**Product:** six-wheeled, remotely driven bomb disposal robot with a seven-axis arm, gripper included

**Who needs it and why**
- Airport and border police. An operator at a safe distance must inspect, lift and carry off suspect luggage.

**Size and mass**
- Passes a clear opening 1,000 mm wide
- Stowed in a van: at most 1,500 mm long and 1,600 mm high
- Mass 320 kg

**Handling**
- Lifts 30 kg at 2,200 mm ahead of the shoulder and 15 kg to the side, on ground sloping up to 5°
- Picks up from the ground and reaches 3,000 mm high
- Pushes its hand 400 mm straight in through a car window, with no room to swing the arm
- Grips objects up to 300 mm wide
- An arm driven against an obstacle must not break

**Driving**
- At least 8 km/h on the level; turns on the spot
- Climbs a 25° ramp with 30 kg and holds there with the power off
- All six wheels stay on the ground when one stands on a 120 mm kerb

**Power and safety**
- 48 V, to suit the unit's equipment; four hours of mixed work per charge
- One stop button halts every motion without software

**Environment and interfaces**
- Rain, spray and dust; up to +40 °C
- Accessories clamp to MIL-STD-1913 rails

**Business**
- 20 robots a year
- Build cost aim: €90,000 each
- Maker: a small special-vehicle workshop. There is no budget for moulds, casting patterns or press dies, and two fitters do all the assembly.

## Design

**What the load does to the machine**

The arm sets the size of nearly everything. With 30 kg at 2,200 mm the load alone puts 30 × 9.81 × 2.2 = 647 N m on the shoulder. I also want the drives to bear the load with the arm right out, at 2,700 mm. That is 795 N m, and with the arm's own weight I estimate 1,480 N m at the shoulder and 940 N m at the elbow.

Tipping comes next. By estimated link masses, the load and arm pull about 100 kg m over the front wheels, and the chassis holds back about 130. To the side, 15 kg gives 67 against 90, but 30 kg would give 96 and tip the robot. So the 45 kg battery goes at the rear, and the computer limits load and reach by direction.

**Six wheels that turn on the spot**

Steered wheels lose on width. A 420 × 180 mm tyre turned by 30° reaches 210 × sin 30° + 90 × cos 30° = 183 mm from its middle instead of 90. Even in a robot 980 mm wide, that takes 43 mm a side from the 370 mm hull and leaves 264 mm between its walls, too little for the 270 mm battery. The robot therefore skids round, with a track of 700 mm.

Each wheel has its own drive. The ramp needs 363 kg × 9.81 × sin 25° × 0.21 m / 6 = 53 N m, shared evenly. A flat motor with a 40:1 planetary reducer gives 1.73 N m × 40 × 0.94 = 65 N m without end, and 90 at its peak. A turn on dry paving takes an estimated 77 N m, so it is short-time duty, watched by a thermistor. Two taper rollers carry the hub. A 4 N m spring-applied brake on the motor shaft holds 4 × 40 = 160 N m at the wheel.

**Uneven ground without springs**

Springs would let the hull sway under a stretched arm. Instead, the front axle rolls ±15° about a lengthwise pivot, and the middle and rear wheels of each side share a rocker that swings ±20°. A middle wheel on a 120 mm kerb tilts its rocker by 15.5°, and the hull's pitch adds about 2.5°.

While the arm works, the pivots must be rigid. Each carries a disc and an electric caliper: 2 × 0.38 × 16 kN × 49 mm = 596 N m, against an expected 400. All three pivots use the same 45 mm hard-chromed shaft in bronze bushes.

**Reach that still fits the van**

Through a car window the hand must go straight in while the elbow stays where it is. A fixed forearm with that length to spare would put the wrist about 1,500 mm from the elbow. Folded back, it would make the robot nearly 1,800 mm long. A telescope with 500 mm of stroke solves both. Its screw gives 1,800 N, against an estimated 1,500 N of friction with 30 kg held level and right out. Run in, the arm measures 669 + 1,006 + 525 = 2,200 mm from shoulder to the middle of the pads.

To stow, the lower arm lies back over the hood and the forearm folds forward above it. The shoulder swings 220° in all, from lying back to 40° below level ahead. A linear actuator on a lever loses its leverage long before that.

**Shoulder and elbow**

A worm wheel directly on the elbow, about 120 mm across to fit the 137 mm arm, would carry 940 / 0.06 = 16 kN on bronze teeth. I put the worm first, at 15:1, where loads are small, and a compound planetary reducer on the joint axis.

- Shoulder: 1.37 N m × 1,800 × 0.64 = 1,580 N m, for 1,480 needed, a 7% margin that hangs on weighing the links.
- Elbow: 1.21 × 1,500 × 0.64 = 1,160 N m, of which the clutch passes 14 × 100 × 0.8 = 1,120, for 940 needed.

Taper rollers and an angular-contact bearing carry the links. On the left they run on the reducers' ground housings, which bear that load, so the gears inside are left with the torque. Each worm wheel is gripped between steel cones by disc springs and slips at 20 N m (shoulder) or 14 N m (elbow).

**Turret, wrist and hand**

On a 5° cross slope, load and arm turn the turret with about 1,260 × sin 5° = 110 N m. A geared slewing ring driven at 900:1 gives 280. Four ribs under the deck take the arm's moment to the hull.

At the wrist, 30 kg held level takes about 170 N m, and a 36-tooth worm wheel gives 240. The roll axis turns without end, so its wires pass a slip ring.

The jaws are parallelograms with 205 mm links, opened by a screw and bronze nut. The pads stay parallel and open to 360 mm. The worst place for force is about 85 mm open. There, 9.5 kN at the nut gives about 920 N at each pad before friction in the links, and I expect 800. Holding 30 kg with a rubber friction of 0.5 takes 294 N.

**Twenty a year, and no moulds**

The cost aim and the tooling limit rule out castings and moulded covers.

- **Hull, axle box and hood:** laser-cut aluminium 5052, TIG-welded. Two hull sides 10 mm thick weigh 16 kg; in 5 mm steel they would weigh 23. The pivot seats are bored on the mill after cutting. Foam gaskets under the panels keep out rain, and two rails on the hood take accessories.
- **Arm cheeks and turret sides:** milled from 7075 plate, each reducer seat in one set-up with its worm-case boss.
- **Shoulder covers:** printed in ASA.
- **Rims:** two steel halves spun over a mandrel and welded.
- **Shafts and gears:** turned 42CrMo4, with hardened teeth.

Motors, reducers, worm wheels, bearings, brakes and the slewing ring are bought. The two joint reducers are built to order.

**One bus through the joints**

Power, CAN and video run through the turret's bore, the hollow shoulder and elbow trunnions, a coiled cord in the telescope and the wrist's hollow stub. Outside run only the mast camera's cables and two short leads on the gripper.

The stop button has two contacts. One drops the 48 V contactor. The other cuts the supply of all eleven spring-applied brakes and the servos' torque enable. Telescope and jaws have screws that lock themselves. Computer and cameras stay on, so the operator keeps the pictures.

Six wheel servos and the turret's sit on one milled tray, with aluminium bridges that lead their heat into the hull.

**Building and servicing**

The hull is welded first. Then come axle and rockers with their finished wheel drives, the electronics tray, the pivot brakes and the panels. The arm is built on the deck and lowered with it onto four lugs. Battery, hood, mast and wheels follow.

The wrist fork is clamped to the telescope, so cord, bush and wiper can be renewed. The price of this layout is access: much work on the tray means hoisting off the deck with the arm.

**Check against the brief**

- **Width:** met, 700 + 180 = 880 mm of 1,000.
- **Length:** met, 1,369 mm of 1,500, from front tyre to the cap on the hood's socket.
- **Stowed height:** met, with the mast up and the forearm 15° above the lower arm: 724 + 660 × cos 15° + 289 × sin 15° = 1,436 mm of 1,600.
- **Mass:** missed; my tally is 333 kg, to be weighed. Spun from 3 mm aluminium instead of steel, the twelve rim halves would weigh about 7 kg instead of 20, which makes 320 kg with nothing to spare, so more must come off, best from the arm. Whether they bear the load has to be worked out, and the chassis would hold back about 6 kg m less ahead and 5 less to the side.
- **30 kg ahead, 15 kg aside, 5° slope:** the rated joint torques cover it (shoulder: 1,580 N m for 1,260) if the load is gripped within 140 mm of its middle, as the roll drive gives 42 N m. Tipping is summed for level ground only; the slope has to be worked out, then tested.
- **Ground and height:** met; 724 + 2,700 = 3,424 mm up, for 3,000. With the arm 5° below level and the hand hanging, the jaw tips reach 724 − 1,675 × sin 5° − 587 = −9 mm.
- **Car window:** met, 500 mm of straight stroke for 400.
- **Grip width:** met, 360 mm for 300.
- **Obstacle:** to be tested. A blow from outside slips the elbow clutch at an estimated 1,855 N m, and its reducer is good for 2,300. That margin rests on tooth calculations, so it must not be thin: set to 16 N m, the clutch would slip only at 1,855 × 16 / 14 = 2,120 N m. The price is wear. Once each of the elbow's cones has bedded in by 0.06 mm, the full load slips them, and the clutch nut must be tightened; how soon, a running-in test must show. The roll axis has no clutch: 55 N m / 0.18 m = 306 N on a wide-open jaw reaches its peak. It needs one, or gears shown to bear more.
- **Speed:** met on the level; 125 rpm gives 9.9 km/h for 8.
- **Turning on the spot:** to be tested on dry paving; the estimated 77 N m lies within the 90 N m peak, for short turns only.
- **Ramp:** torque and brakes suffice; tyre grip is to be tested. With the battery held to 40 A, and 80% reaching the tyres, it climbs at about 1 m/s.
- **Kerb:** met for wheel contact, 18° of 20°. Clearance under the axle is only 86 mm, so stones between the wheels are a risk. The buyer must say what has to pass; more room takes a shallower axle box.
- **48 V:** met by the battery; the accessory sockets give 24 V, so I must ask whether the unit's equipment needs 48 V there. **Four hours:** to be tested; 48 V × 52 Ah = 2.5 kWh allows 620 W on average.
- **Stop:** missed in part. Wheels, arm and jaws stop without software, but the camera head and the actuators of the pivot brakes stay on 24 V and stop only by command. The button's second contact must also drop a relay on each of the four servo boards that feed these motors, while the mast camera keeps a supply of its own. Still to be worked out are the relays' place on the boards, a seventh core in the mast cable, whose six are all in use, and a pan unit and camera head that take the current for motor and camera separately.
- **Rain, dust, +40 °C:** to be tested. I expect the servos to stand 37 K above the outside air.
- **Rails:** met, two on the hood, 21.2 mm wide as standard.
- **Cost:** not costed; all parts have to be priced against the €90,000 before release. Plate work, repeated wheel drives and bought gearmotors serve it.
- **Two fitters:** not shown; the assembly hours for 20 a year are still to be reckoned.

I haven't yet put the relays or the aluminium rims into the model that follows. I won't release it without both, nor before more mass is off and the roll axis has its clutch or is shown to bear more.

design.py (build123d, millimetres) builds the pieces and their assembly, and ends with product, the parts list, where each made piece names the folder of its shop programs. Part 1 of 6:

FILE: design.py
"""Six-wheeled bomb disposal robot with a seven-axis arm. It drives toward -x; its left side is -y."""

import contextlib
import functools
import math

from build123d import *


def polar(r, angle, centre=(0, 0)):
    return (centre[0] + r * math.cos(math.radians(angle)), centre[1] + r * math.sin(math.radians(angle)))


def ring(count, r, start=0, centre=(0, 0)):
    return [polar(r, start + 360 * k / count, centre) for k in range(count)]


def grid(us, vs):
    return [(u, v) for u in us for v in vs]


def both(size, about=0):
    return (about - size, about + size)


def swung(points, angle, centre=(0, 0)):
    return [polar(math.hypot(u, v), math.degrees(math.atan2(v, u)) + angle, centre) for u, v in points]


def worm_centres(module, count, d):
    return (module * count + d) / 2


def heading(a, b):
    """The direction from one point to another."""
    return math.degrees(math.atan2(b[1] - a[1], b[0] - a[0]))


def crossing(a, from_a, b, from_b):
    """The point at those distances from two others, left of the line between them."""
    span = math.dist(a, b)
    return polar(from_a, heading(a, b) + math.degrees(math.acos((from_a**2 + span**2 - from_b**2) / (2 * from_a * span))), a)


YAW, LEAN, DROOP, WRIST_DOWN, ROLLED, JAW_ANGLE = 16, 7.4, 8, 54, 28, 2

# Fits, on the diameter, and standard parts
PRESS, SLIP, PILOT, BOND, HEX_PLAY, BACKLASH = 0.02, 0.02, 0.06, 0.06, 0.05, 0.15
WIDE_BOND, RUBBER_PRESS = 0.14, 0.2  # seats too large for the boring head hold their rings with retaining compound
RELIEF_W, RELIEF_DEPTH = 1.5, 0.2  # the grinding wheel's run-out at a shoulder
SHIM, DOWEL_D, DOWEL_L, DOWEL_HOLE = 0.5, 6, 20, 12  # shims are chosen at assembly, to a preload of 0.03
PITCH = {3: 0.5, 4: 0.7, 5: 0.8, 6: 1, 8: 1.25, 10: 1.5, 12: 1.75}
CLEAR = {3: 3.4, 4: 4.5, 5: 5.5, 6: 6.6, 8: 9, 10: 11}
CAP_HEAD = {3: (5.5, 2.5), 4: (7, 3), 5: (8.5, 4), 6: (10, 5), 8: (13, 6), 10: (16, 8)}  # ISO 4762: head, key
BUTTON_HEAD = {4: (7.6, 2.2, 2.5), 5: (9.5, 2.75, 3), 6: (10.5, 3.3, 4)}  # ISO 7380: head, height, key

# Wheels; z runs outward from the plate that carries the drive
TYRE_R, TYRE_W, AXLE_PITCH, TRACK = 210, 180, 450, 700
KNOBS, KNOB_HEIGHT = 26, 11
RIM_T, RIM_BEND, BEAD_R = 3, 6, 202.4 / 2  # ETRTO rim code 8: a 5 degree seat, measured at its heel on the tyre's side of the sheet
RIM_LINE = [(20.2, 1.5), (82, 1.5), (85, 42), (BEAD_R - 3, 48), (BEAD_R - 1.4, 66), (117, 70)]
VALVE_Z = 25
WHEEL_BOLTS = ring(6, 30, 10)
CARRIER_Y, CARRIER_T = 250, 12
DRIVE_SPIGOT, DRIVE_BOLTS, DRIVE_TIES, BRAKE_BOLTS = 96, ring(6, 66, 30), ring(4, 52, 45), ring(3, 34, 60)
WHEEL_RATIO, WHEEL_REDUCER_R, WHEEL_PILOT, HUB_HEX, STATOR_D, ROTOR_BORE, HUB_FLANGE, BRAKE_D = 40, 57, 90, 19, 85, 51, 51, 80
STACK, LEAD_SLOT, LEAD_SLOT_W, LEAD_SLOT_Z = (-22, -2), (42, 54), 14, -21  # the motor's leads lie in the open slot while the spigot passes its seat

# Hull
HULL_FRONT, HULL_REAR, HULL_Y, HULL_BOTTOM, HULL_TOP, WALL, FLOOR_T = -325, 650, 185, 140, 444, 10, 8
INNER_Y, FLOOR_Z = HULL_Y - WALL, HULL_BOTTOM + FLOOR_T
BULKHEAD_X, BULKHEAD_T, CROSS_X = 108, 20, (345, 560)
GASKET_T, GASKET_GAP, DECK_T, DECK_REAR = 3, 2, 12, 114  # the lugs stand above the rim by the gap, so the foam is squeezed by a third
PANEL_T, PANEL_GASKET_T, GROOVE_DEPTH, GROOVE_W = 3, 2, 1.4, 7
FRONT_WINDOW, REAR_WINDOW, AXLE_WINDOW = (-105, 105, 370, 420, 10), (-150, 150, 175, 425, 15), (-210, 210, 124, 286, 12)
DECK_UNDER = HULL_TOP + GASKET_GAP
DECK_Z = DECK_UNDER + DECK_T
LUG_X, LUG_OUT, LUG_T = (-268, 92, 522), 11, 20
DECK_BOLTS, HOOD_BOLTS = grid(LUG_X[:2], both(HULL_Y + LUG_OUT)), grid(LUG_X[2:], both(HULL_Y + LUG_OUT))
EYE_Y, EYE_Z, EYE_OUT = 152, 419, 44
FRONT_SCREWS = grid((-105, -35, 35, 105), (358, 432))
REAR_SCREWS = grid(both(165), (160, 250, 340, 430)) + grid(both(55), (160,))
FRONT_SOCKET, REAR_CAMERA, STOP_BUTTON, POWER_BUTTON = (-70, 395), (0, 395), (-110, 390), (110, 390)
CHARGING_SOCKET, CHARGING_PORT = (-115, 250), (-30, 30)
HANDLE_Y, HANDLE_Z, HANDLE_OUT, HANDLE_D, HANDLE_BEND, HANDLE_THREAD = 70, 340, 40, 10, 15, 12
LAMP_AT, BREATHER_AT = (618, 410), (212, 420)
HOOD_FRONT, HOOD_REAR, HOOD_TOP, HOOD_T, HOOD_BEND, FRAME_T = 135, 668, 572, 3, 4, 5
HOOD_FOOT, HOOD_Y = DECK_UNDER + FRAME_T, HULL_Y - 2
HOOD_LINE = [(-HOOD_Y, HOOD_FOOT), (-HOOD_Y, HOOD_TOP - HOOD_T / 2), (HOOD_Y, HOOD_TOP - HOOD_T / 2), (HOOD_Y, HOOD_FOOT)]
HOOD_LIP_SCREWS, HOOD_SOCKET = grid((120.5,), both(160)), (645, 497)
RAIL_X, RAIL_Y, RAIL_L, RAIL_SCREWS = 222, 112, 420, (25, 205, 395)
RAIL_SECTION = [(-8, 0), (8, 0), (8, 3.4), (10.6, 6), (10.6, 6.6), (8, 9.2), (-8, 9.2), (-10.6, 6.6), (-10.6, 6), (-8, 3.4)]  # MIL-STD-1913
RAIL_PITCH, RAIL_SLOT, RAIL_SLOT_DEPTH, RAIL_H = 10, 5.3, 3, 9.2
RAIL_SLOTS = [x for x in range(RAIL_PITCH, RAIL_L, RAIL_PITCH) if all(abs(x - screw) > RAIL_PITCH / 2 for screw in RAIL_SCREWS)]
THIN_T, THIN_BEND = 2, 3

# Suspension
ROCKER_X, AXLE_SWING, ROCKER_SWING, ROCKER_R, PIVOT_GAP = AXLE_PITCH / 2, 15, 20, 85, 4
PIVOT_D, PIVOT_BORE, BUSH_D, BARREL_D, BARREL_L, PIVOT_BOSS = 45, 28, 53, 70, 90, 20
PIVOT_BOLTS, BARREL_BOLTS = ring(6, 35, 30), ring(6, 45, 30)
ROCKER_T = CARRIER_Y - CARRIER_T - HULL_Y - PIVOT_GAP
ROCKER_SCREWS = grid((-225, -135, -45, 45, 135, 225), both(79))[2:-2] + grid(both(ROCKER_X + 79), (0,))
STOP_X, STOP_Z, STOP_OUT = 65, 380, 30
AXLE_FRONT, AXLE_REAR, AXLE_BOTTOM, AXLE_TOP, AXLE_SKIN = -530, HULL_FRONT - PIVOT_GAP, 98, 312, 8
AXLE_Y = CARRIER_Y - CARRIER_T
AXLE_SCREWS, AXLE_VENT = grid((-222, -133, -44, 44, 133, 222), (112, 298)) + grid(both(222), (205,)), (180, 257)
BUFFER_Y = 150
PIVOT_PLAY, PIVOT_HEX, PIVOT_THREAD, O_RING_Z, O_RING_GROOVE = 0.1, 38, 35, -1, (3.15, 48.9)  # pressing the bushes in takes 0.03 of the play
PIVOT_END_PLAY, LEAD_IN_L, LEAD_IN_ANGLE = 0.4, 3, 15  # the widths scatter by 0.37 at worst; the O-rings' lead-in is to ISO 3601-2
DISC_Z, DISC_R, DISC_T, DISC_HUB, PAD_R, PAD_GAP = -BARREL_L - PIVOT_GAP, 60, 6, 14, 49, 0.3
PIVOT_END, CALIPER_Z, CALIPER_END, CALIPER_EAR, CALIPER_BOLTS = DISC_Z - DISC_HUB - 10, -80, -150, 12, grid((69,), both(36))

# Battery and electronics
SHELF_Z, SHELF_T = 270, 6
BATTERY_X, BATTERY, BATTERY_SOCKET = 385, (410, 270, 255), (-85, 95)
BATTERY_BOLTS = grid(both(150), both(152))
TRAY_Z, TRAY_T, BOSS_H, BOARD_T, BOARD_HOLE = 163, 4, 4, 1.6, 3.2
TRAY_X, TRAY_RAIL_Y, TRAY_RAIL_W, TRAY_SCREWS = (-294, 102), 160, 20, (-284, -160, -12, 92)
TRAY_MOUNTS = grid(TRAY_SCREWS, both(TRAY_RAIL_Y))
DRIVE_BOARD, POWER_BOARD, WRIST_BOARD = (86, 56), (200, 84), (80, 56)
SERVO, SERVO_AT, GAP_PAD_T, GAP_PAD_SQUEEZE = (35, 30, 12), (5, 2), 1, 0.2
SUPPLY_PINS, PHASE_ROWS, PIN_HOLES = [(-15, 10), (-15, 4)], {"arm": (-10.4, -6.2, -2), "wheel": (-6, 0, 6)}, {"arm": 1.5, "wheel": 2}  # a servo module's power pins
POWER_PINS = {kind: SUPPLY_PINS + grid((15,), rows) for kind, rows in PHASE_ROWS.items()}
BRIDGE_W, BRIDGE_LEG, BRIDGE_TOP = 24, (20, 28), 19  # the leg stands in a notch of the board
BRIDGE_SCREWS, BOARD_NOTCH = grid(both(7, SERVO_AT[0]), (sum(BRIDGE_LEG) / 2,)), (*both(BRIDGE_W / 2 + 1, SERVO_AT[0]), BRIDGE_LEG[0] - 1, 1)  # left, right, floor, radius
NEXT_FUSES = {"Turret board": 12, "Shoulder board": 10, "Elbow board": 7, "Telescope board": 5}  # amps; each guards the thinner cable that goes on from its board
TRAY_BOARDS = {"front left": (-152, -110, 90), "front right": (-152, 110, 270), "turret": (-152, 0, 90), "middle left": (36, -120, 0), "rear left": (36, -45, 0), "rear right": (36, 45, 0), "middle right": (36, 120, 0)}
POWER_AT, CONTACTOR_AT, COMPUTER_AT, CONVERTER_AT = (-66, 62, 90), (-66, -132), (-238, 106), (-238, -106)
OUTPUTS = {"front left": (-56, 1), "turret": (-12, 1), "front right": (50, 1), "middle left": (-80, -1), "rear left": (-52, -1), "rear right": (-12, -1), "middle right": (54, -1)}  # along the power board, and its side
UNIT_BOLTS, CONTACTOR_BOLTS = grid(both(47), (0,)), grid(both(36), (0,))

# Pedestal and turret; the turret's x is measured from its axis
TURRET_X, SLEW_Z, BASE_Z, BASE_T = -135, 494, 535, 18
BASE_TOP = BASE_Z + BASE_T
SLEW_MODULE, SLEW_TEETH, PINION_TEETH, SLEW_BORE, SLEW_PILOT = 2.5, 108, 18, 136, 200
INNER_BOLTS, OUTER_BOLTS, CUP_BOLTS, SLEW_MOTOR_BOLTS = ring(12, 84, 15), ring(12, 114, 15), ring(4, 50, 45), ring(4, 33, 45)
CUP_PILOT, PINION_BORE, PINION_HUB, PINION_FACE, PINION_KEYWAY = 86, 20, 12, 22, (6, 12.8)
DECK_RIB, CROSS_RIB_X, LONG_RIB_Y = (338, 12, 45), (-264, 86), 103
DECK_SEAT, SPACER_R, CUP_R = DECK_Z - 1, 97, 58  # the seats are faced below the bow that welding leaves
PINION_X = TURRET_X + SLEW_MODULE * (SLEW_TEETH + PINION_TEETH) / 2
SKIRT_Y, SKIRT_T, SKIRT_REAR, SKIRT_TOP, COVER_FRONT = 142, 10, 104, 531, -92
SKIRT_HOLES = [(-300, 486, 22), (-255, 496, 48), (-189, 496, 48), (-129, 496, 48)]
SKIRT_FEET, SKIRT_SCREWS, SKIRT_MOUNTS = (-278, -159, 60), [(-78, 470), (5, 470), (88, 470), (70, 514)], [(-322, 470), (-222, 470), (-222, 522)]
PINION_COVER_LINE = [(y * (SKIRT_Y + SKIRT_T + 1), z) for y, z in ((-1, DECK_Z + 1), (-1, SKIRT_TOP - 1), (1, SKIRT_TOP - 1), (1, DECK_Z + 1))]
FRONT_CAMERA_X, CAMERA_FEET = -302, grid((0,), both(30))
SHOULDER, HUB_R = (-71, 724), 100
TURRET_FRONT, TURRET_REAR, TURRET_TOP, TURRET_KNEE, SIDE_Y, SIDE_T, WEB = -126, 164, 652, 112, 118, 30, 6
SIDE_OUT = SIDE_Y + SIDE_T
SIDE_FEET, SIDE_DOWELS = (-108, -72, 72, 108, 144), (-90, 126)
COVER_SCREWS, EDGE_MOUNTS = [(-118, 561), (-118, 626), (156, 561), (156, 644)], grid(both(SIDE_Y + 12), (598, 614, 630))
COVER_Y, COVER_CROWN, DOME_Y, COVER_T = 194, 335, 210, 3
BACK_SCREWS, SIDE_PORT, ANTENNA_AT = grid(both(SIDE_Y + 12), (575, 630)), (134, 593), (80, 135, 706)
FLOOR_POSTS, SHOULDER_BOARD_AT, RADIO_AT = grid((50, 104), both(104)), (100, -44, 0), (96, 52)
FLOOR_COVER_TOP, STRIP_W, STRIP_T, STRIP_GAP = 612, 6, 2, 1.4
READER_BOLTS, READER_NOSE, TURRET_TRACK, SHOULDER_TRACK, ELBOW_TRACK, WRIST_TRACK = grid((0,), both(11)), 4, 42, 91, 55, 51  # each nose stands 0.8 off its ring

# Worm stage of shoulder and elbow; z rises from the wall that carries it, x runs along the worm
STAGE_MODULE, STAGE_TEETH, STAGE_STARTS, STAGE_WORM_D, STAGE_Z, STAGE_FACE, STAGE_MOTOR_X, STAGE_TOP = 1.5, 30, 2, 18, 27, 14, -58, 45
STAGE_BORE, STAGE_LID_SCREWS, STAGE_THREAD, STAGE_SPRING_AT = 52, [polar(31.5, a) for a in (15, 165, 270)], 15, 12
ANVIL_WAY, BORE_CAP_D, BORE_CAP_T, BORE_CAP_X = 21, 22, 4, 31  # the anvil backs the far bearing through this way while the worm is pressed in; a cap then shuts it
STAGE_Y = worm_centres(STAGE_MODULE, STAGE_TEETH, STAGE_WORM_D)
STAGE_FEET, STAGE_MOTOR_BOLTS = [polar(51, a) for a in (8, 200, 255, 310)], grid(both(22), both(22))
REDUCER_BOLTS, REDUCER_PINS, DRIVE_PIN_D, REDUCER_PILOT, REDUCER_COLLAR, CLUTCH_HEX = ring(8, 36), ring(8, 36, 22.5), 10, 40, 15, 12
DRIVE_PIN_L, REDUCER_HOLE = 16, 9  # slotted spring pins, which give where their holes are a little out of line
CASE_PILOT, CASE_PLAY, CASE_BOSS = 86, 0.03, 2  # with the reducer's pilot, this boss of the wall holds the worm's centres within 0.025
STAGE_CONE, WRIST_CONE, CONE_LAND, CONE_TIP = (13.3, 25), (28.3, 15), 1.5, 2  # each worm wheel is gripped between two cones (radius, angle); radii and places are measured at its middle
STAGE_SPRINGS, SHOULDER_SPRING_H, ELBOW_SPRING_H, HUB_SEAT, HUB_TOP = 3, 1.85, 2.15, 48, 52
SHOULDER_STAGE_ANGLE, ELBOW_STAGE_ANGLE, SHOULDER_RATIO, ELBOW_RATIO, SHOULDER_REDUCER_L, ELBOW_REDUCER_L = 156, 102, 120, 100, 112, 70
SHOULDER_OUTPUT_PINS, ELBOW_OUTPUT_PINS, OUTPUT_SCREWS, OUTPUT_PILOT, OUTPUT_WEB = ring(8, 44, 22.5), ring(8, 30, 22.5), ring(4, 22, 45), 30, 8

# Lower arm; z runs from the shoulder to the elbow, x to the back
ARM_L, ARM_R, CHEEK_IN, CHEEK_STEP, CHEEK_OUT, HUB_OUT, PLATE_T, PLATE_HALF = 669, 68.5, 48, 100, 108, 116, 4, 54
PLATE_SCREWS, ELBOW_RING = grid(both(42), [166 + 93.5 * k for k in range(5)]), ring(6, 63.2, -90)
TONGUE_SCREW, ELBOW_SCREWS, PLATE_SEAM = ELBOW_RING[:1], ELBOW_RING[1:], 156
DRUM_R, DRUM_BOLTS, DRUM_PILOT, DRUM_WEB = 78, ring(12, 73, 15), 124, SHOULDER_REDUCER_L - SIDE_Y
DRUM_PINS, DRUM_PIN_D, DRUM_PIN_L, DRUM_FLANGE = ring(6, 73), 8, 24, 62  # when the clutch yields each pin takes 3.6 kN of its 21
SHOULDER_CUP, ELBOW_CUP, ELBOW_RACE, ELBOW_WEB, PLATE_LAP, READER_SEAT = 74, 72, -20, ELBOW_REDUCER_L - CHEEK_IN, (50, 42), CHEEK_IN + 3
RIB_Z, RIB_T, RIB_BOLTS, TROUGH_X, WINDOW_Z, ELBOW_BOARD_Z = (125, 410), 20, (9, 38), -2, 213, 353
TROUGH_LINE = [(TROUGH_X - 1, 81), (TROUGH_X - 1, 428), (ARM_R - 7, 474)]
RIB_SCREWS, ARM_SOCKET, ARM_SOCKET_SCREWS, ARM_SOCKET_LEAD = both(19), (0, 500), grid(both(28), (14,)), (-19, -15)
NIPPLES, NIPPLE_D, NIPPLE_L = grid(both(12), (13.5,)), 13, 20  # the arm socket's two mouths

# Forearm; x runs back from the elbow, z up
FORE_Y, FORE_TOP, FORE_BOTTOM, HOUSING_FRONT, HOUSING_REAR, COLLAR_X, MOUTH_X = 45, 85, -60, -96, 72, -300, -776
TUBE_Z, OUTER_D, OUTER_WALL, INNER_D, INNER_WALL, STROKE = 37, 80, 5, 60, 4, 500
CASING_ROWS = [(HOUSING_FRONT, -60, 20, 20), (-130, -60, 24, 24), (-164, -60, 28, 29), (-198, -54, 32, 34), (-232, -30, 36, 38), (-266, -11, 40, 41), (COLLAR_X, -9, 43, 43)]  # x, underside, upper and lower radius
CASING_BOLTS, TRUNNION_BOLTS, TRUNNION_Y, TRUNNION_T = [(-33, 73), (33, 73), (30.5, -49.5)], [polar(43, a) for a in (35, 145, 235, 305)], 39, 8
CAP_TOP, CAP_ROUND, CAP_SCREWS, CAP_SOCKET = 115, 5, [(-36, 105), (36, 105), (-36, 52), (36, -34)], (0, 101)
TUBE_REAR, NUT_X, SCREW_END, SCREW_LEAD, KEY_SCREWS = -120, -622, -690, 4, (-320, -490, -660)
BELT_CENTRES, GUIDE_AT, PLATE_BOLTS, GEARMOTOR_BOLTS, RETAINER_BOLTS = 64.2, polar(20, 30), grid(both(29), (3, 24)), ring(4, 16, 45), ring(3, 21, 90)
MOTOR_Z, KEY_W, KEY_T, KEYWAY_W, KEYWAY_FLOOR, GUIDE_D, GUIDE_WALL, STEADY_L = TUBE_Z - BELT_CENTRES, 10, 4, 10.3, 30.3, 8, 1, 18
FORE_PORTS, FORE_BOARD_AT = {"bus in": (31, 0), "bus out": (30.5, 48), "motor": (35.5, -19)}, (-9, 1)
BUSH_SCREWS, BELT_X, BELT_W, SCREW_FLAT, SCREW_TIP = (12, 28), -86, 15, 5.2, SCREW_END - STEADY_L / 2 - 1.3
BELT_TAKE_UP, GUIDE_RING = 0.6, (-27.5, -2.5, 65)
MAST_X, TOP_RAIL_T, NOTCH_PITCH = -269, 10, 44
TOP_RAIL_SCREWS = (MAST_X, -222, -134)

# Camera mast
MAST_L, MAST_LEAN, BRACKET_H, BRACKET_SCREWS = 176, 15, 30, grid(both(20), (0,))
MAST_SWING, PEG_R, PEG_D, PEG_H = (-75, 45), 12, 8, 3  # a peg in an arc ends each hinge's swing
MAST_D, MAST_WALL, PAN_H, TILT_AT, CAMERA_D, CAMERA_L = 22, 2, 100, (22, 28, 244), 92, 164

# Wrist fork; measured from the pitch axis
WRIST, FORK_R, FORK_IN, FORK_OUT, BLOCK_FRONT, FORK_REAR, FORK_TOP, FORK_BOTTOM = (-1506, -10), 63, 57, 75, 158, 218, 93, -19
FORK_TUBE_Z, TUBE_SEAT, TUBE_PIN_X = TUBE_Z - WRIST[1], 178, 196
CLAMP_BOLTS, CLAMP_SEAT, CLAMP_GAP, ANCHOR_FLANGE = grid((188, 208), both(40)), FORK_TUBE_Z - 24, 1, 2  # the fork comes off to renew cord, bush and wiper
FORK_BOLTS, FORK_DOWELS, FORK_PORT, COIL_R, CORD_D = [(168, 0), *grid((168, 188, 208), (81,))], [(168, 20), (198, 62)], (168.5, FORK_TUBE_Z), 17, 5
WRIST_SOCKETS = [(160, 44), (194, 12)]
FORK_SCREWS = [polar(56.5, a) for a in range(130, 341, 30)] + [(-14, 73), (50, 77), (110, 80), (120, -13)]
FORK_TAIL_SCREWS = grid((208,), (-9, 48))

# Wrist body; x runs back from the pitch axis
BODY_FRONT, BODY_REAR, BODY_LEFT, BODY_RIGHT, BODY_Y, ROLL_Z, COLLAR_FRONT, COLLAR_R = -92, 88, -45, 51, 55, -30, -135, 57
BODY_OUTLINE = [(BODY_FRONT, -86), (25, -86, 12), (BODY_REAR, -30, 4), (BODY_REAR, 86), (-40, 95, 30), (BODY_FRONT, 76)]
LID_SCREWS = [(-66, 78), (30, 84), (82, 20), (81, -23), (15, -80), (-60, -80)]
WRIST_MODULE, WRIST_TEETH, WRIST_WORM_D, WRIST_FACE, WRIST_HEX, WRIST_THREAD, WRIST_SPAN = 2.5, 36, 24, 20, 24, 22, 42
WRIST_MOTOR_X = WRIST_SPAN + SHIM + 4
WRIST_WORM_AT, WRIST_MOTOR_BOLTS = (-14.5, worm_centres(WRIST_MODULE, WRIST_TEETH, WRIST_WORM_D)), grid(both(19.5), both(19.5))
ROLL_MOTOR_AT, ROLL_MOTOR_X, ROLL_MOTOR_D, ROLL_MOTOR_L, ROLL_MOTOR_BOLTS, ROLL_SHAFT = (31.5, 39.5), -62, 38, 100, ring(4, 13, 45), (10, 4)
ROLL_MODULE, SPINDLE_TEETH, IDLER_TEETH, ROLL_TEETH, ROLL_GEAR_X, ROLL_FACE, GEAR_FLOOR = 1.5, 51, 18, 17, -96, 14, -69
IDLER_AT = crossing((0, ROLL_Z), ROLL_MODULE * (SPINDLE_TEETH + IDLER_TEETH) / 2, ROLL_MOTOR_AT, ROLL_MODULE * (IDLER_TEETH + ROLL_TEETH) / 2)
ROLL_STUB_D, ROLL_STUB, IDLER_BORE, SPINDLE_D, ROLL_SEAT = 16 - SLIP, (1.5, 7), 10, 60, 77.99  # the thin bearings 71812 sit in K7
COLLAR_T, GEAR_ROOM, SPINDLE_KEY, SPINDLE_KEYWAY, COLLAR_DOWEL, IDLER_PIN, IDLER_SEAT = 13, 6, (-97, -85), (4, 31.8), [(0, -78)], (8, 40), 8.03
COLLAR_BOLTS, MOTOR_CAP_SCREWS, MOTOR_CAP_PORT = [(-35, -65), (35, -65), (-35, 5), (-34, 66), (38, 66)], [(-34, -10), (40, -10), (40, 75)], (31, 55)
WRIST_BOARD_AT, WRIST_READER_ANGLE = (2, -24), 12

# Gripper; x as on the wrist body, the jaws open along z
NECK_FRONT, NECK_R, PALM_Y, PALM_T, NOSE_REAR, NOSE_FRONT = -164, 44, 17, 6, -284, -308
OUTER_PIVOT, LINK_STEP, LINK_L, LINK_T, TONGUE_T, PIN_D, JAW_T, JAW_L, JAW_OPENING = (-230, 58), (-28, -21), 205, 33.6, 12, 8, 5, 152, 360
INNER_PIVOT = (OUTER_PIVOT[0] + LINK_STEP[0], OUTER_PIVOT[1] + LINK_STEP[1])
CRANK, COUPLER_L, COUPLER_T, NUT_PIN_Z, NUT_T, JAW_LEAD = polar(36, -42), 36, 6, 14, 21.4, 2
PALM_GRIP, JAW_GRIP, COUPLER_EYE, CRANK_EYE = 2 * (PALM_Y + PALM_T), TONGUE_T + 0.4 + 2 * JAW_T, 6 - PRESS, 6.07
NECK_BOLTS, JAW_MOTOR_BOLTS, NOSE_SCREWS, TIP_SCREWS = grid(both(33), both(17)), ring(4, 16), grid((-290, -302), both(16)), [(-70, -38), (-128, -42)]
NECK_PORTS, GRIPPER_CAMERA_SCREWS, CELL_LEAD_X = [polar(23.2, a) for a in both(9)], grid((-216, -198), (33,)), NOSE_REAR - 13.5
THRUST_SEAT, THRUST_WEB, THRUST_L, JAW_SCREW_END = NECK_FRONT + 1, NECK_FRONT + 5.5, 7.5, NECK_FRONT + 21.5  # in opening the screw bears on the spindle, and its end stays 1.5 clear in the gearmotor


# Features. A sketch across X is drawn in (y, z), across Y in (x, z), across Z in (x, y).

WAY = {"X": Vector(1, 0, 0), "Y": Vector(0, 1, 0), "Z": Vector(0, 0, 1)}


def across(axis, at):
    return {"X": Plane.YZ.offset(at), "Y": Plane.XZ.offset(-at), "Z": Plane.XY.offset(at)}[axis]


def rounded(sketch, corners):
    """The sketch with the corner nearest each (u, v) rounded to r."""
    face = sketch.face()
    for u, v, r in corners:
        face = face.fillet_2d(r, [min(face.vertices(), key=lambda p: math.hypot(p.X - u, p.Y - v))])
    return Sketch([face])


def outline(points):
    """A polygon; a third number rounds that corner."""
    flat = [tuple(p[:2]) for p in points]
    if sum(a[0] * b[1] - a[1] * b[0] for a, b in zip(flat, flat[1:] + flat[:1])) < 0:
        flat.reverse()
    with BuildSketch() as sketch:
        Polygon(*flat, align=None)
    return rounded(sketch.sketch, [p for p in points if len(p) > 2 and p[2]])


def rect(u0, u1, v0, v1, r=0):
    return outline([(u0, v0, r), (u1, v0, r), (u1, v1, r), (u0, v1, r)])


def discs(points, d):
    with BuildSketch() as sketch:
        with Locations(*points):
            Circle(d / 2)
    return sketch.sketch


def disc(d, at=(0, 0)):
    return discs([at], d)


def hexagon(flats):
    return outline(ring(6, flats / math.sqrt(3)))


def flatted(d, flat):
    """A D: a circle with one flat, that far from its centre."""
    return Sketch((disc(d) - rect(flat, d, -d, d)).faces())


def link(a, ra, b, rb):
    """Two circles and the tangents between them."""
    way = math.degrees(math.atan2(b[1] - a[1], b[0] - a[0]))
    side = math.degrees(math.acos((ra - rb) / math.dist(a, b)))
    with BuildSketch() as sketch:
        with BuildLine():
            ThreePointArc(polar(ra, way + side, a), polar(ra, way + 180, a), polar(ra, way - side, a))
            Line(polar(ra, way - side, a), polar(rb, way - side, b))
            ThreePointArc(polar(rb, way - side, b), polar(rb, way, b), polar(rb, way + side, b))
            Line(polar(rb, way + side, b), polar(ra, way + side, a))
        make_face()
    return sketch.sketch


def strip(line, t, r):
    """The section of a sheet of thickness t that is bent along its middle line with inner radius r."""
    ways = [math.atan2(b[1] - a[1], b[0] - a[0]) for a, b in zip(line, line[1:])]
    left, right = [], []
    for point, before, after in zip(line, ways[:1] + ways, ways + ways[-1:]):
        bend = math.remainder(after - before, math.tau)
        for edge, side in ((left, 1), (right, -1)):
            radius = 0 if not bend else r if bend * side > 0 else r + t
            edge.append((*polar(t / 2 / math.cos(bend / 2), math.degrees(before + bend / 2) + 90 * side, point), radius))
    return outline(left + right[::-1])


def teeth(module, count):
    """An involute wheel, 20 degrees, with a tooth on +u."""
    pitch, pressure = module * count / 2, math.radians(20)
    base, root, tip = pitch * math.cos(pressure), pitch - 1.25 * module, pitch + module

    def half(r):
        roll = math.acos(min(base / r, 1))
        return math.degrees(math.pi / 2 / count - BACKLASH / 2 / pitch + math.tan(pressure) - pressure - math.tan(roll) + roll)

    low, edges = max(base, root), []
    for k in range(count):
        middle = 360 * k / count
        for side in (-1, 1):
            flank = [polar(r, middle + side * half(r)) for r in (low, 0.55 * low + 0.45 * tip, tip)]
            edges.append(Edge.make_three_point_arc(*flank))
            if low > root:
                edges.append(Edge.make_line(polar(root, middle + side * half(low)), flank[0]))
        edges.append(Edge.make_line(polar(tip, middle - half(tip)), polar(tip, middle + half(tip))))
        edges.append(Edge.make_line(polar(root, middle + half(low)), polar(root, middle + 360 / count - half(low))))
    return Face(Wire.combine(edges)[0])


def pad(axis, sketch, a, b, mode=Mode.ADD):
    extrude(across(axis, min(a, b)) * Sketch(sketch.faces()), amount=abs(b - a), dir=WAY[axis], mode=mode)


def pocket(axis, sketch, a, b):
    pad(axis, sketch, a, b, Mode.SUBTRACT)


def drill(axis, points, d, a, b):
    pocket(axis, discs(points, d), a, b)


def tap(axis, points, d, face, to):
    """Blind threads from the face, with the core hole running on under them."""
    drill(axis, points, d, face, to)
    drill(axis, points, d - PITCH[d], to, to + math.copysign(2 * PITCH[d], to - face))


def counterbore(axis, points, d, face, seat_at, to):
    drill(axis, points, CLEAR[d], face, to)
    drill(axis, points, CAP_HEAD[d][0] + 1, face, seat_at)


def chamfered(corners):
    """The points of a polygon; a third number chamfers that corner."""
    points = []
    for before, p, after in zip(corners[-1:] + corners, corners, corners[1:] + corners[:1]):
        if len(p) == 2:
            points.append(p)
        else:
            points += [tuple(p[i] + (q[i] - p[i]) * p[2] / math.dist(p[:2], q[:2]) for i in (0, 1)) for q in (before, after)]
    return points


def turn(profile, axis="Z", at=(0, 0), mode=Mode.ADD):
    """Revolves a sketch, or corners given as (radius, place along the axis)."""
    if isinstance(profile, list):
        profile = outline(chamfered(profile))
    origin, radial = across(axis, 0).from_local_coords(at), across(axis, 0).x_dir
    revolve(Plane(origin, radial, radial.cross(WAY[axis])) * profile, Axis(origin, WAY[axis]), mode=mode)


def sleeve(outer, inner, a, b, edge=0.3):
    turn([(inner / 2, a, edge), (outer / 2, a, edge), (outer / 2, b, edge), (inner / 2, b, edge)])


def reliefs(d, *journals):
    """The run-out grooves of ground journals on the Z axis, each given from its shoulder to its end."""
    for shoulder, end in journals:
        floor, edge = d / 2 - RELIEF_DEPTH, shoulder + math.copysign(RELIEF_W, end - shoulder)
        turn([(floor, shoulder), (d / 2, shoulder), (d / 2, edge), (floor, edge)], mode=Mode.SUBTRACT)


def seat(axis, at, d, face, to):
    """A fitting bore with its lead-in."""
    turn([(0, face), (d / 2 + 0.5, face), (d / 2, face + math.copysign(0.5, to - face)), (d / 2, to), (0, to)], axis, at, Mode.SUBTRACT)


def pin_holes(axis, points, d, face, to):
    """Blind, with the drill's point under them."""
    for at in points:
        turn([(0, face), (d / 2, face), (d / 2, to), (0, to + math.copysign(0.3 * d, to - face))], axis, at, Mode.SUBTRACT)


def dowel_holes(axis, points, face, way):
    pin_holes(axis, points, DOWEL_D, face, face + way * DOWEL_HOLE)


def countersink(axis, points, d, face, to):
    head, hole = 1.12 * d + 0.1, CLEAR[d] / 2
    for at in points:
        turn([(0, face), (head, face), (hole, face + math.copysign(head - hole, to - face)), (hole, to), (0, to)], axis, at, Mode.SUBTRACT)


def band(window, near, far):
    """A strip round a window, between two distances from its edge."""
    u0, u1, v0, v1, r = window
    outer, inner = (rect(u0 - by, u1 + by, v0 - by, v1 + by, r + by) for by in (far, near))
    return outer - inner


def cone_r(cone, at):
    middle, angle = cone
    return middle + abs(at) * math.tan(math.radians(angle))


def board_holes(size, at=(0, 0), angle=0):
    return swung(grid(both(size[0] / 2 - 4), both(size[1] / 2 - 4)), angle, at)


def board_bosses(axis, points, floor, way=1):
    top = floor + way * BOSS_H
    pad(axis, discs(points, 7), floor, top)
    tap(axis, points, 3, top, top - way * 5.5)


def reader_holes(axis, at, angle, face, to):
    """The window of a read head and its two threads; the angle points away from the joint's axis."""
    drill(axis, [at], 10.5, face, to)
    drill(axis, swung(READER_BOLTS, angle, at), 3, face, to)


def worm_thread(module, d, half, starts=1):
    """Cuts a right-handed thread of that axial module, with a gap on +x at z = 0."""
    pitch, root, tip = math.pi * module, d / 2 - 1.2 * module, d / 2 + module + 0.3
    widths = [(r, pitch / 4 + 0.04 + (r - d / 2) * math.tan(math.radians(20))) for r in (root, tip)]
    gap, lead = Plane.XZ * outline([(r, -w) for r, w in widths] + widths[::-1]).face(), starts * pitch
    one_turn = Solid.sweep(gap, Wire([Edge.make_helix(lead, lead, d / 2)]), is_frenet=True)
    turns = math.ceil(half / lead + 0.5)
    for start, k in grid(range(starts), range(-turns, turns)):
        add(Pos(0, 0, k * lead) * Rot(0, 0, 360 * start / starts) * one_turn, clean=False, mode=Mode.SUBTRACT)


def throated_gap(module, count, d, starts, z):
    """The section of a worm wheel's tooth gap at z, as the worm rolls through it."""
    pitch, centres, rim = module * count / 2, worm_centres(module, count, d), module * (count / 2 + 1.8)
    root = centres - math.sqrt((d / 2 + 1.25 * module) ** 2 - z**2)

    def reach(r, x, side):
        thread = math.pi * module / 4 + 0.03 - (math.hypot(centres - x, z) - d / 2) * math.tan(math.radians(20))
        rise, roll = side * starts * module / 2 * math.atan2(z, centres - x), math.acos(min(x / r, 1))
        return math.degrees(abs(roll - r * math.sin(roll) / pitch) + (thread + rise) / pitch)

    radii = [root + share * (rim - root) for share in (0.04, 0.2, 0.45, 0.7, 1)]
    left, right = ([Vector(*polar(r, side * max(reach(r, root + (r - root) * k / 20, side) for k in range(21))), z) for r in radii] for side in both(1))
    return Wire([Edge.make_spline(left), Edge.make_line(left[-1], right[-1]), Edge.make_spline(right[::-1]), Edge.make_line(right[0], left[0])])


def worm_wheel(module, count, d, face, cone, starts=1):
    """A throated ring about z = 0, with a tooth on +x and the two seats of its clutch."""
    bore = [(cone_r(cone, z), z) for z in (face / 2, CONE_LAND, -CONE_LAND, -face / 2)]
    blank = outline(bore + grid((module * (count / 2 + 1.5),), both(face / 2)))
    turn(Sketch((blank - disc(d - 2 * module, (worm_centres(module, count, d), 0))).faces()))
    gap = Solid.make_loft([throated_gap(module, count, d, starts, k * (face + 0.6) / 6) for k in range(-3, 4)])
    add([Rot(0, 0, 360 * (k + 0.5) / count) * gap for k in range(count)], mode=Mode.SUBTRACT)


# Standard parts


@functools.cache
def make_cap_screw(d, length):
    head, key = CAP_HEAD[d]
    with BuildPart() as part:
        turn([(0, -length), (d / 2, -length, 0.1 * d), (d / 2, 0), (head / 2, 0), (head / 2, d, 0.05 * head), (0, d)])
        pocket("Z", hexagon(key), 0.45 * d, d)
    return part.part


@functools.cache
def make_button_screw(d, length):
    head, high, key = BUTTON_HEAD[d]
    with BuildPart() as part:
        turn([(0, -length), (d / 2, -length, 0.12 * d), (d / 2, 0), (head / 2, 0), (head / 2, 0.15 * high), (0.45 * head, 0.4 * high), (0.23 * head, high), (0, high)])
        pocket("Z", hexagon(key), 0.4 * high, high)
    return part.part


@functools.cache
def make_countersunk_screw(d, length):
    with BuildPart() as part:
        turn([(0, -length), (d / 2, -length, 0.1 * d), (d / 2, -0.62 * d), (1.12 * d, 0), (0, 0)])
        pocket("Z", hexagon(BUTTON_HEAD[d][2]), -0.44 * d, 0)
    return part.part


@functools.cache
def make_flange_bolt_m8x16():
    with BuildPart() as part:
        turn([(0, -16), (4, -16, 0.9), (4, 0), (9, 0), (9, 1.2), (6.5, 2.3), (0, 2.3)])
        pad("Z", hexagon(13), 0, 8.1)
    return part.part


@functools.cache
def make_tip_nut():
    with BuildPart() as part:
        pad("Z", hexagon(8), 0, 4.7)
        pad("Z", disc(7.2), 4.7, 6.2)
        drill("Z", [(0, 0)], 5, 0, 6.2)
    return part.part


@functools.cache
def make_pin_clip():
    with BuildPart() as part:
        pad("Z", disc(12) - disc(6) - outline([(0, -2.2), (7, -3.4), (7, 3.4), (0, 2.2)]), 0, 0.7)
    return part.part


@functools.cache
def make_coupler_pin():
    with BuildPart() as part:
        turn([(0, 0), (3, 0, 0.6), (3, 32, 0.6), (0, 32)])
    return part.part


@functools.cache
def make_spring_washer():
    with BuildPart() as part:
        pad("Z", disc(18) - disc(8.4), 0, 2)  # pressed flat; free height 2.6
    return part.part


@functools.cache
def make_washer_m4():
    with BuildPart() as part:
        pad("Z", disc(9) - disc(4.3), 0, 0.8)
    return part.part


@functools.cache
def make_hood_spacer():
    with BuildPart() as part:
        pad("Z", disc(8) - disc(5.3), 0, GASKET_GAP)
    return part.part


@functools.cache
def make_plain_bush(bore, length):
    with BuildPart() as part:
        sleeve(bore + 2 + 2 * PRESS, bore + 0.07, 0, length, 0.2)
    return part.part


@functools.cache
def make_end_washer():
    with BuildPart() as part:
        pad("Z", disc(18) - disc(5.3), 0, 1.2)
    return part.part


@functools.cache
def make_shim(bore, outside):
    with BuildPart() as part:
        pad("Z", disc(outside - 0.1) - disc(bore + 0.1), 0, SHIM)
    return part.part


@functools.cache
def make_dowel(d, length):
    with BuildPart() as part:
        turn([(0, 0), ((d + PRESS) / 2, 0, 0.6), ((d + PRESS) / 2, length, 0.6), (0, length)])
    return part.part


@functools.cache
def make_spring_pin(d, length):
    """ISO 8752, as closed by its hole."""
    with BuildPart() as part:
        r, wall = (d + PRESS) / 2, {8: 1.5, 10: 2}[d]
        turn([(r - wall, 0), (r - wall / 2, 0), (r, -2), (r, 2 - length), (r - wall / 2, -length), (r - wall, -length)])
        pocket("Z", rect(-0.6, 0.6, -d, 0), -length, 0)
    return part.part


@functools.cache
def make_hub_washer():
    with BuildPart() as part:
        pad("Z", disc(15) - disc(5.3), 0, 1)
    return part.part


@functools.cache
def make_pinion_washer():
    with BuildPart() as part:
        pad("Z", disc(30) - disc(5.3), 0, 1.5)
    return part.part


def pinion_key(mode):
    pad("X", link((0, 9), 3, (0, 31), 3), 6.5, 12.5, mode)  # DIN 6885, 6 x 6 x 28: 120 MPa at the peak


@functools.cache
def make_pinion_key():
    with BuildPart() as part:
        pinion_key(Mode.ADD)
    return part.part


@functools.cache
def make_spindle_key():
    with BuildPart() as part:
        pad("Z", link((SPINDLE_KEY[0], 0), 2, (SPINDLE_KEY[1], 0), 2), 27.5, 31.5)  # DIN 6885, 4 x 4 x 16
    return part.part


BEARINGS = {  # bore, outside, width, kind, grams
    "7000": (10, 26, 8, "angular-contact ball", 19), "6001": (12, 28, 8, "ball", 22), "16006": (30, 55, 9, "ball", 85),
    "3001": (12, 28, 12, "double-row angular-contact ball", 32), "61807": (35, 47, 7, "sealed thin section ball", 29),
    "71812": (60, 78, 10, "angular-contact ball", 105), "61906": (30, 47, 9, "sealed ball", 49), "71820": (100, 125, 13, "angular-contact ball", 310),
    "30202": (15, 35, 11.75, "taper roller", 55), "32906": (30, 47, 12, "taper roller", 72), "32910": (50, 72, 15, "taper roller", 190), "32924": (120, 165, 29, "taper roller", 1780),
}


@functools.cache
def make_bearing_ring(number, outer):
    """The inner ring carries the balls or rollers; a taper roller's cup has its back on z = 0."""
    bore, outside, width, kind, _ = BEARINGS[number]
    section = (outside - bore) / 2
    low, high = (bore / 2 + share * section for share in ((0.3, 0.7) if "taper" in kind else (0.32, 0.32)))
    balls = [] if "taper" in kind else [(low + rise * section, share * width) for rise, share in ((0, 0.2), (0.4, 0.4), (0.4, 0.6), (0, 0.8))]
    race = [(low, 0), *balls, (high, width)]
    with BuildPart() as part:
        if outer:
            turn([(r + 0.15, z) for r, z in race] + [(outside / 2, width, 0.3), (outside / 2, 0, 0.3)])
        else:
            turn(race + [(bore / 2, width, 0.3), (bore / 2, 0, 0.3)])
    return part.part


# Taper roller bearing 30202, to its data sheet
TAPER_BORE = 15  # bore
TAPER_OD = 35  # outside diameter
TAPER_T = 11.75  # width in all, back to back
TAPER_B = 11  # width of the inner ring
TAPER_CW = 10  # width of the outer ring
TAPER_RI = 0.6  # inner ring: corner radius at the back, smallest
TAPER_RO = 0.6  # outer ring: corner radius at the back, smallest
TAPER_ROLLER = 4.7  # roller diameter, middle
TAPER_N = 14  # rollers
TAPER_ANGLE = 13.134  # outer raceway from the axis
TAPER_LEAN = 11.067  # roller axis from the shaft's axis
TAPER_APEX = -57.987  # height where the cones meet
TAPER_S = 65.118  # from there to the roller's middle


@functools.cache
def make_taper_outer_ring():
    slope = math.tan(math.radians(TAPER_ANGLE))
    with BuildPart() as ring:
        Cylinder(TAPER_OD / 2, TAPER_CW, align=(Align.CENTER, Align.CENTER, Align.MIN))
        fillet(ring.edges().filter_by(GeomType.CIRCLE).sort_by(Axis.Z)[0], TAPER_RO)
        Cone(0.04 - TAPER_APEX * slope, 0.04 + (TAPER_CW - TAPER_APEX) * slope, TAPER_CW, align=(Align.CENTER, Align.CENTER, Align.MIN), mode=Mode.SUBTRACT)
    return ring.part


@functools.cache
def make_taper_inner_ring():
    half = math.radians(TAPER_ANGLE - TAPER_LEAN)  # the roller's own taper
    slope = math.tan(math.radians(TAPER_LEAN) - half)
    long = 0.68 * TAPER_B
    low, high = TAPER_T - 0.87 * TAPER_B, TAPER_T - 0.19 * TAPER_B  # the raceway lies between two ribs
    r_low, r_high = (low - TAPER_APEX) * slope + 0.05, (high - TAPER_APEX) * slope + 0.05
    cage = (TAPER_BORE + TAPER_OD) / 4 + 0.2 * TAPER_ROLLER
    flare = 0.41 * TAPER_B * math.tan(math.radians(TAPER_LEAN))
    with BuildPart() as ring:
        with Locations((0, 0, (low + high) / 2)):
            Cone(cage - flare, cage + flare, 0.82 * TAPER_B)
            Cone(cage - flare - 0.12 * TAPER_ROLLER, cage + flare - 0.12 * TAPER_ROLLER, 0.82 * TAPER_B, mode=Mode.SUBTRACT)
        with Locations(*[Rot(0, 0, 360 * k / TAPER_N) * Pos(0, 0, TAPER_APEX) * Rot(0, TAPER_LEAN, 0) * Pos(0, 0, TAPER_S) for k in range(TAPER_N)]):
            Cone((TAPER_S - long / 2) * math.tan(half), (TAPER_S + long / 2) * math.tan(half), long)
        with BuildSketch(Plane.XZ):
            Polygon((TAPER_BORE / 2, TAPER_T - TAPER_B), (r_low + 0.12 * TAPER_ROLLER, TAPER_T - TAPER_B), (r_low + 0.12 * TAPER_ROLLER, low), (r_low, low), (r_high, high),
                    (r_high + 0.35 * TAPER_ROLLER, high), (r_high + 0.35 * TAPER_ROLLER, TAPER_T), (TAPER_BORE / 2, TAPER_T), align=None)
        revolve(axis=Axis.Z)
        fillet(ring.edges().filter_by(GeomType.CIRCLE).group_by(Axis.Z)[-1].sort_by(SortBy.RADIUS)[0], TAPER_RI)
    return ring.part


@functools.cache
def make_seal(bore, outside, width):
    r, rim = bore / 2, (outside + RUBBER_PRESS + WIDE_BOND * (outside > 100)) / 2
    with BuildPart() as part:
        turn([(r, 1), (r + 1.5, 1), (r + 2.5, width - 1.5), (rim - 1.5, width - 1.5), (rim - 1.5, 0), (rim, 0), (rim, width), (r + 1, width), (r, 2)])
    return part.part


LOCKNUTS = {12: (1, 22, 4), 20: (1, 32, 6), 30: (1.5, 45, 7), 35: (1.5, 52, 8), 60: (2, 80, 11)}  # DIN 981: pitch, outside, width


@functools.cache
def make_locknut(d):
    _, outside, width = LOCKNUTS[d]
    with BuildPart() as part:
        turn([(d / 2, 0), (d / 2 + 0.25 * (outside - d), 0), (outside / 2, 1), (outside / 2, width), (d / 2, width)])
        for angle in range(0, 360, 90):
            pocket("Z", Rot(0, 0, angle) * rect(outside / 2 - 2, outside, -2, 2), 0, width)
    return part.part


BELT_PITCH, BELT_CORD, BELT_BACK = 3, 0.38, 1.3  # HTD 3M; cord and back lie that far over the pulley's teeth


def pulley_r(count):
    return count * BELT_PITCH / math.tau - BELT_CORD


def pulley(count, bore, hub=0, hub_l=0):
    """About z = 0, with its hub toward +z."""
    r, half = pulley_r(count), BELT_W / 2 + 1.5
    turn([(0, -half), (r + 2, -half), (r + 2, 1 - half), (r, 1 - half), (r, half - 1), (r + 2, half - 1), (r + 2, half), (0, half)])
    if hub:
        pad("Z", disc(hub), half, half + hub_l)
    pocket("Z", bore, -half, half + hub_l)


def belt(large, small, centres):
    a, b, back = pulley_r(large), pulley_r(small), BELT_BACK
    pad("Z", link((0, 0), a + back, (centres, 0), b + back) - link((0, 0), a, (centres, 0), b), *both(BELT_W / 2))


@functools.cache
def make_read_head():
    with BuildPart() as part:
        pad("Z", rect(-6, 6, -15, 15, 4), 0, 3)
        pad("Z", rect(-6, 6, -7, 7, 2), 3, 8)
        pad("Z", disc(10), -READER_NOSE, 0)
        drill("Z", READER_BOLTS, CLEAR[3], 0, 3)
    return part.part


@functools.cache
def make_sensor_ring(track):
    with BuildPart() as part:
        pad("Z", disc(2 * track + 9) - disc(2 * track - 9), 0, 1.2)
    return part.part


@functools.cache
def make_tie_mount():
    with BuildPart() as part:
        pad("Z", rect(-6, 6, -6, 6, 1.5), 0, 4)
        pocket("X", rect(-2, 2, 1.2, 2.8), -6, 6)
    return part.part


def bare_board(size):
    pad("Z", rect(*both(size[0] / 2), *both(size[1] / 2)), 0, BOARD_T)
    drill("Z", board_holes(size), BOARD_HOLE, 0, BOARD_T)


@functools.cache
def make_drive_board(kind):
    with BuildPart() as part:
        left, right, floor, r = BOARD_NOTCH
        bare_board(DRIVE_BOARD)
        pocket("Z", rect(left, right, floor, DRIVE_BOARD[1], r), 0, BOARD_T)
        drill("Z", swung(POWER_PINS[kind], 0, SERVO_AT), PIN_HOLES[kind], 0, BOARD_T)
    return part.part


@functools.cache
def make_servo_module(kind):
    with BuildPart() as part:
        pad("Z", rect(*both(SERVO[0] / 2), *both(SERVO[1] / 2), 1), 0, SERVO[2])
        for at in POWER_PINS[kind]:
            pad("Z", disc(PIN_HOLES[kind] - 0.2, at), -BOARD_T - 1, 0)
    return part.part


@functools.cache
def make_gap_pad():
    """At its free thickness."""
    with BuildPart() as part:
        pad("Z", rect(*both(BRIDGE_W / 2), *both(SERVO[1] / 2)), 0, GAP_PAD_T)
    return part.part

@functools.cache
def make_heat_bridge():
    """Leads a servo module's loss into the metal that carries its board: 1.7 K a watt, with 8 W at 21 A."""
    with BuildPart() as part:
        sides = both(BRIDGE_W / 2, SERVO_AT[0])
        pad("Z", rect(*sides, SERVO_AT[1] - SERVO[1] / 2, BRIDGE_LEG[1]), BOARD_T + SERVO[2] + GAP_PAD_T - GAP_PAD_SQUEEZE, BRIDGE_TOP)
        pad("Z", rect(*sides, *BRIDGE_LEG), -BOSS_H, BRIDGE_TOP)
        drill("Z", BRIDGE_SCREWS, CLEAR[3], -BOSS_H, BRIDGE_TOP)
    return part.part


@functools.cache
def make_power_board():
    with BuildPart() as part:
        bare_board(POWER_BOARD)
        drill("Z", power_board_holes()[4:], BOARD_HOLE, 0, BOARD_T)
    return part.part


def power_board_holes(at=(0, 0), angle=0):
    return board_holes(POWER_BOARD, at, angle) + swung(grid(both(32), both(POWER_BOARD[1] / 2 - 4)), angle, at)


@functools.cache
def make_wrist_board():
    with BuildPart() as part:
        bare_board(WRIST_BOARD)
    return part.part


# Wheels and their drives


@functools.cache
def make_tyre():
    with BuildPart() as part:
        bead, crown, side = BEAD_R - 0.2, TYRE_R - KNOB_HEIGHT, TYRE_W / 2 - 2
        skin = [(bead - 1, 53), (bead, 64.6, 7), (119, 68.5), (123, 79, 5), (152, side + 1, 60), (crown - 9, side - 3, 26), (crown, 35, 90)]
        lining = [(crown - 7, 35), (crown - 16, side - 16), (152, side - 8), (128, 71), (120, 58)]
        half = lambda points, way: [(p[0], way * p[1], *p[2:]) for p in points][::way]
        turn(outline(skin + half(skin, -1) + half(lining, -1) + lining))
        rows = [([(crown - 3, -11), (TYRE_R, -10), (TYRE_R, 10), (crown - 3, 11)], 0)]
        for way in (1, -1):
            rows.append((half([(crown - 3, 20), (TYRE_R, 21), (TYRE_R - 1, 40), (crown - 4, 41)], way), 0.5))
            rows.append((half([(crown - 5, 48), (TYRE_R - 2, 50), (TYRE_R - 5, 67), (crown - 9, 66)], way), 0))
            rows.append((half([(crown - 11, 68), (TYRE_R - 6, 72), (TYRE_R - 14, side - 1), (crown - 22, TYRE_W / 2), (crown - 28, side - 6)], way), 0.5))
        step, knobs = 360 / KNOBS, []
        for points, shift in rows:
            knob = Solid.revolve(Plane.XZ * outline(points).face(), 0.55 * step, Axis.Z)
            knobs += [Rot(0, 0, (k + shift - 0.275) * step + 90) * knob for k in range(KNOBS)]
        add(knobs)
    return part.part


def rim_half():
    turn(strip(RIM_LINE, RIM_T, RIM_BEND))
    drill("Z", WHEEL_BOLTS, CLEAR[8], 0, RIM_T)


@functools.cache
def make_inner_rim():
    with BuildPart() as part:
        rim_half()
    return part.part


@functools.cache
def make_outer_rim():
    with BuildPart() as part:
        rim_half()
        drill("X", [(0, VALVE_Z)], 8, 75, 92)
    return part.part


@functools.cache
def make_valve():
    with BuildPart() as part:
        turn([(0, -5), (4, -5), (4, 1), (5.5, 1), (3, 9), (3, 16), (4, 16), (4, 24, 1), (0, 24)])
    return part.part


@functools.cache
def make_motor_housing():
    with BuildPart() as part:
        spigot, stator = (DRIVE_SPIGOT - PILOT) / 2, (STATOR_D + BOND) / 2
        turn([(12, -40), (spigot, -40, 1), (spigot, 0), (73, 0), (73, 8, 0.5), (WHEEL_PILOT / 2, 8, 0.5), (WHEEL_PILOT / 2, 5.5), (stator, 5.5, 0.5), (stator, STACK[0]),
              (40.5, STACK[0]), (40.5, -30), (14 - PRESS / 2, -30, 0.5), (14 - PRESS / 2, -38), (12, -38)])
        drill("Z", DRIVE_BOLTS, CLEAR[8], 0, 8)
        drill("Z", DRIVE_TIES, 5, 0, 8)
        drill("Z", BRAKE_BOLTS, 4, -40, -30)
        pocket("Z", link((LEAD_SLOT[0], 0), LEAD_SLOT_W / 2, (LEAD_SLOT[1], 0), LEAD_SLOT_W / 2), -40, LEAD_SLOT_Z)
    return part.part


@functools.cache
def make_wheel_stator():
    with BuildPart() as part:
        rear, front = STACK
        turn([(31.5, rear), (33, rear), (33, rear - 6), (39.5, rear - 6, 2), (39.5, rear), (STATOR_D / 2, rear), (STATOR_D / 2, front), (39.5, front), (39.5, front + 5), (33, front + 5), (33, front), (31.5, front)])
    return part.part


@functools.cache
def make_wheel_rotor():
    with BuildPart() as part:
        sleeve(61.8, ROTOR_BORE, *STACK)
    return part.part


@functools.cache
def make_rotor_shaft():
    with BuildPart() as part:
        journal, drum = 6 + PRESS / 4, (ROTOR_BORE - BOND) / 2
        turn([(0, -53), (5, -53, 0.5), (5, -39), (journal, -39, 0.5), (journal, -30), (8, -30), (8, -24), (27, -24), (27, STACK[0]), (drum, STACK[0]),
              (drum, STACK[1] - 2, 0.5), (5, STACK[1] - 2), (5, 19, 0.5), (0, 19)])
        pocket("Z", rect(4, 6, -6, 6), -53, -40)
        pocket("Z", rect(4, 6, -6, 6), 7, 19)
    return part.part


@functools.cache
def make_wheel_brake():
    with BuildPart() as part:
        sleeve(BRAKE_D, 36.4, -56, -40)
        counterbore("Z", BRAKE_BOLTS, 4, -56, -49, -40)
    return part.part


@functools.cache
def make_wheel_brake_hub():
    with BuildPart() as part:
        pad("Z", disc(36) - flatted(10.04, 4.02), -52, -41)
    return part.part
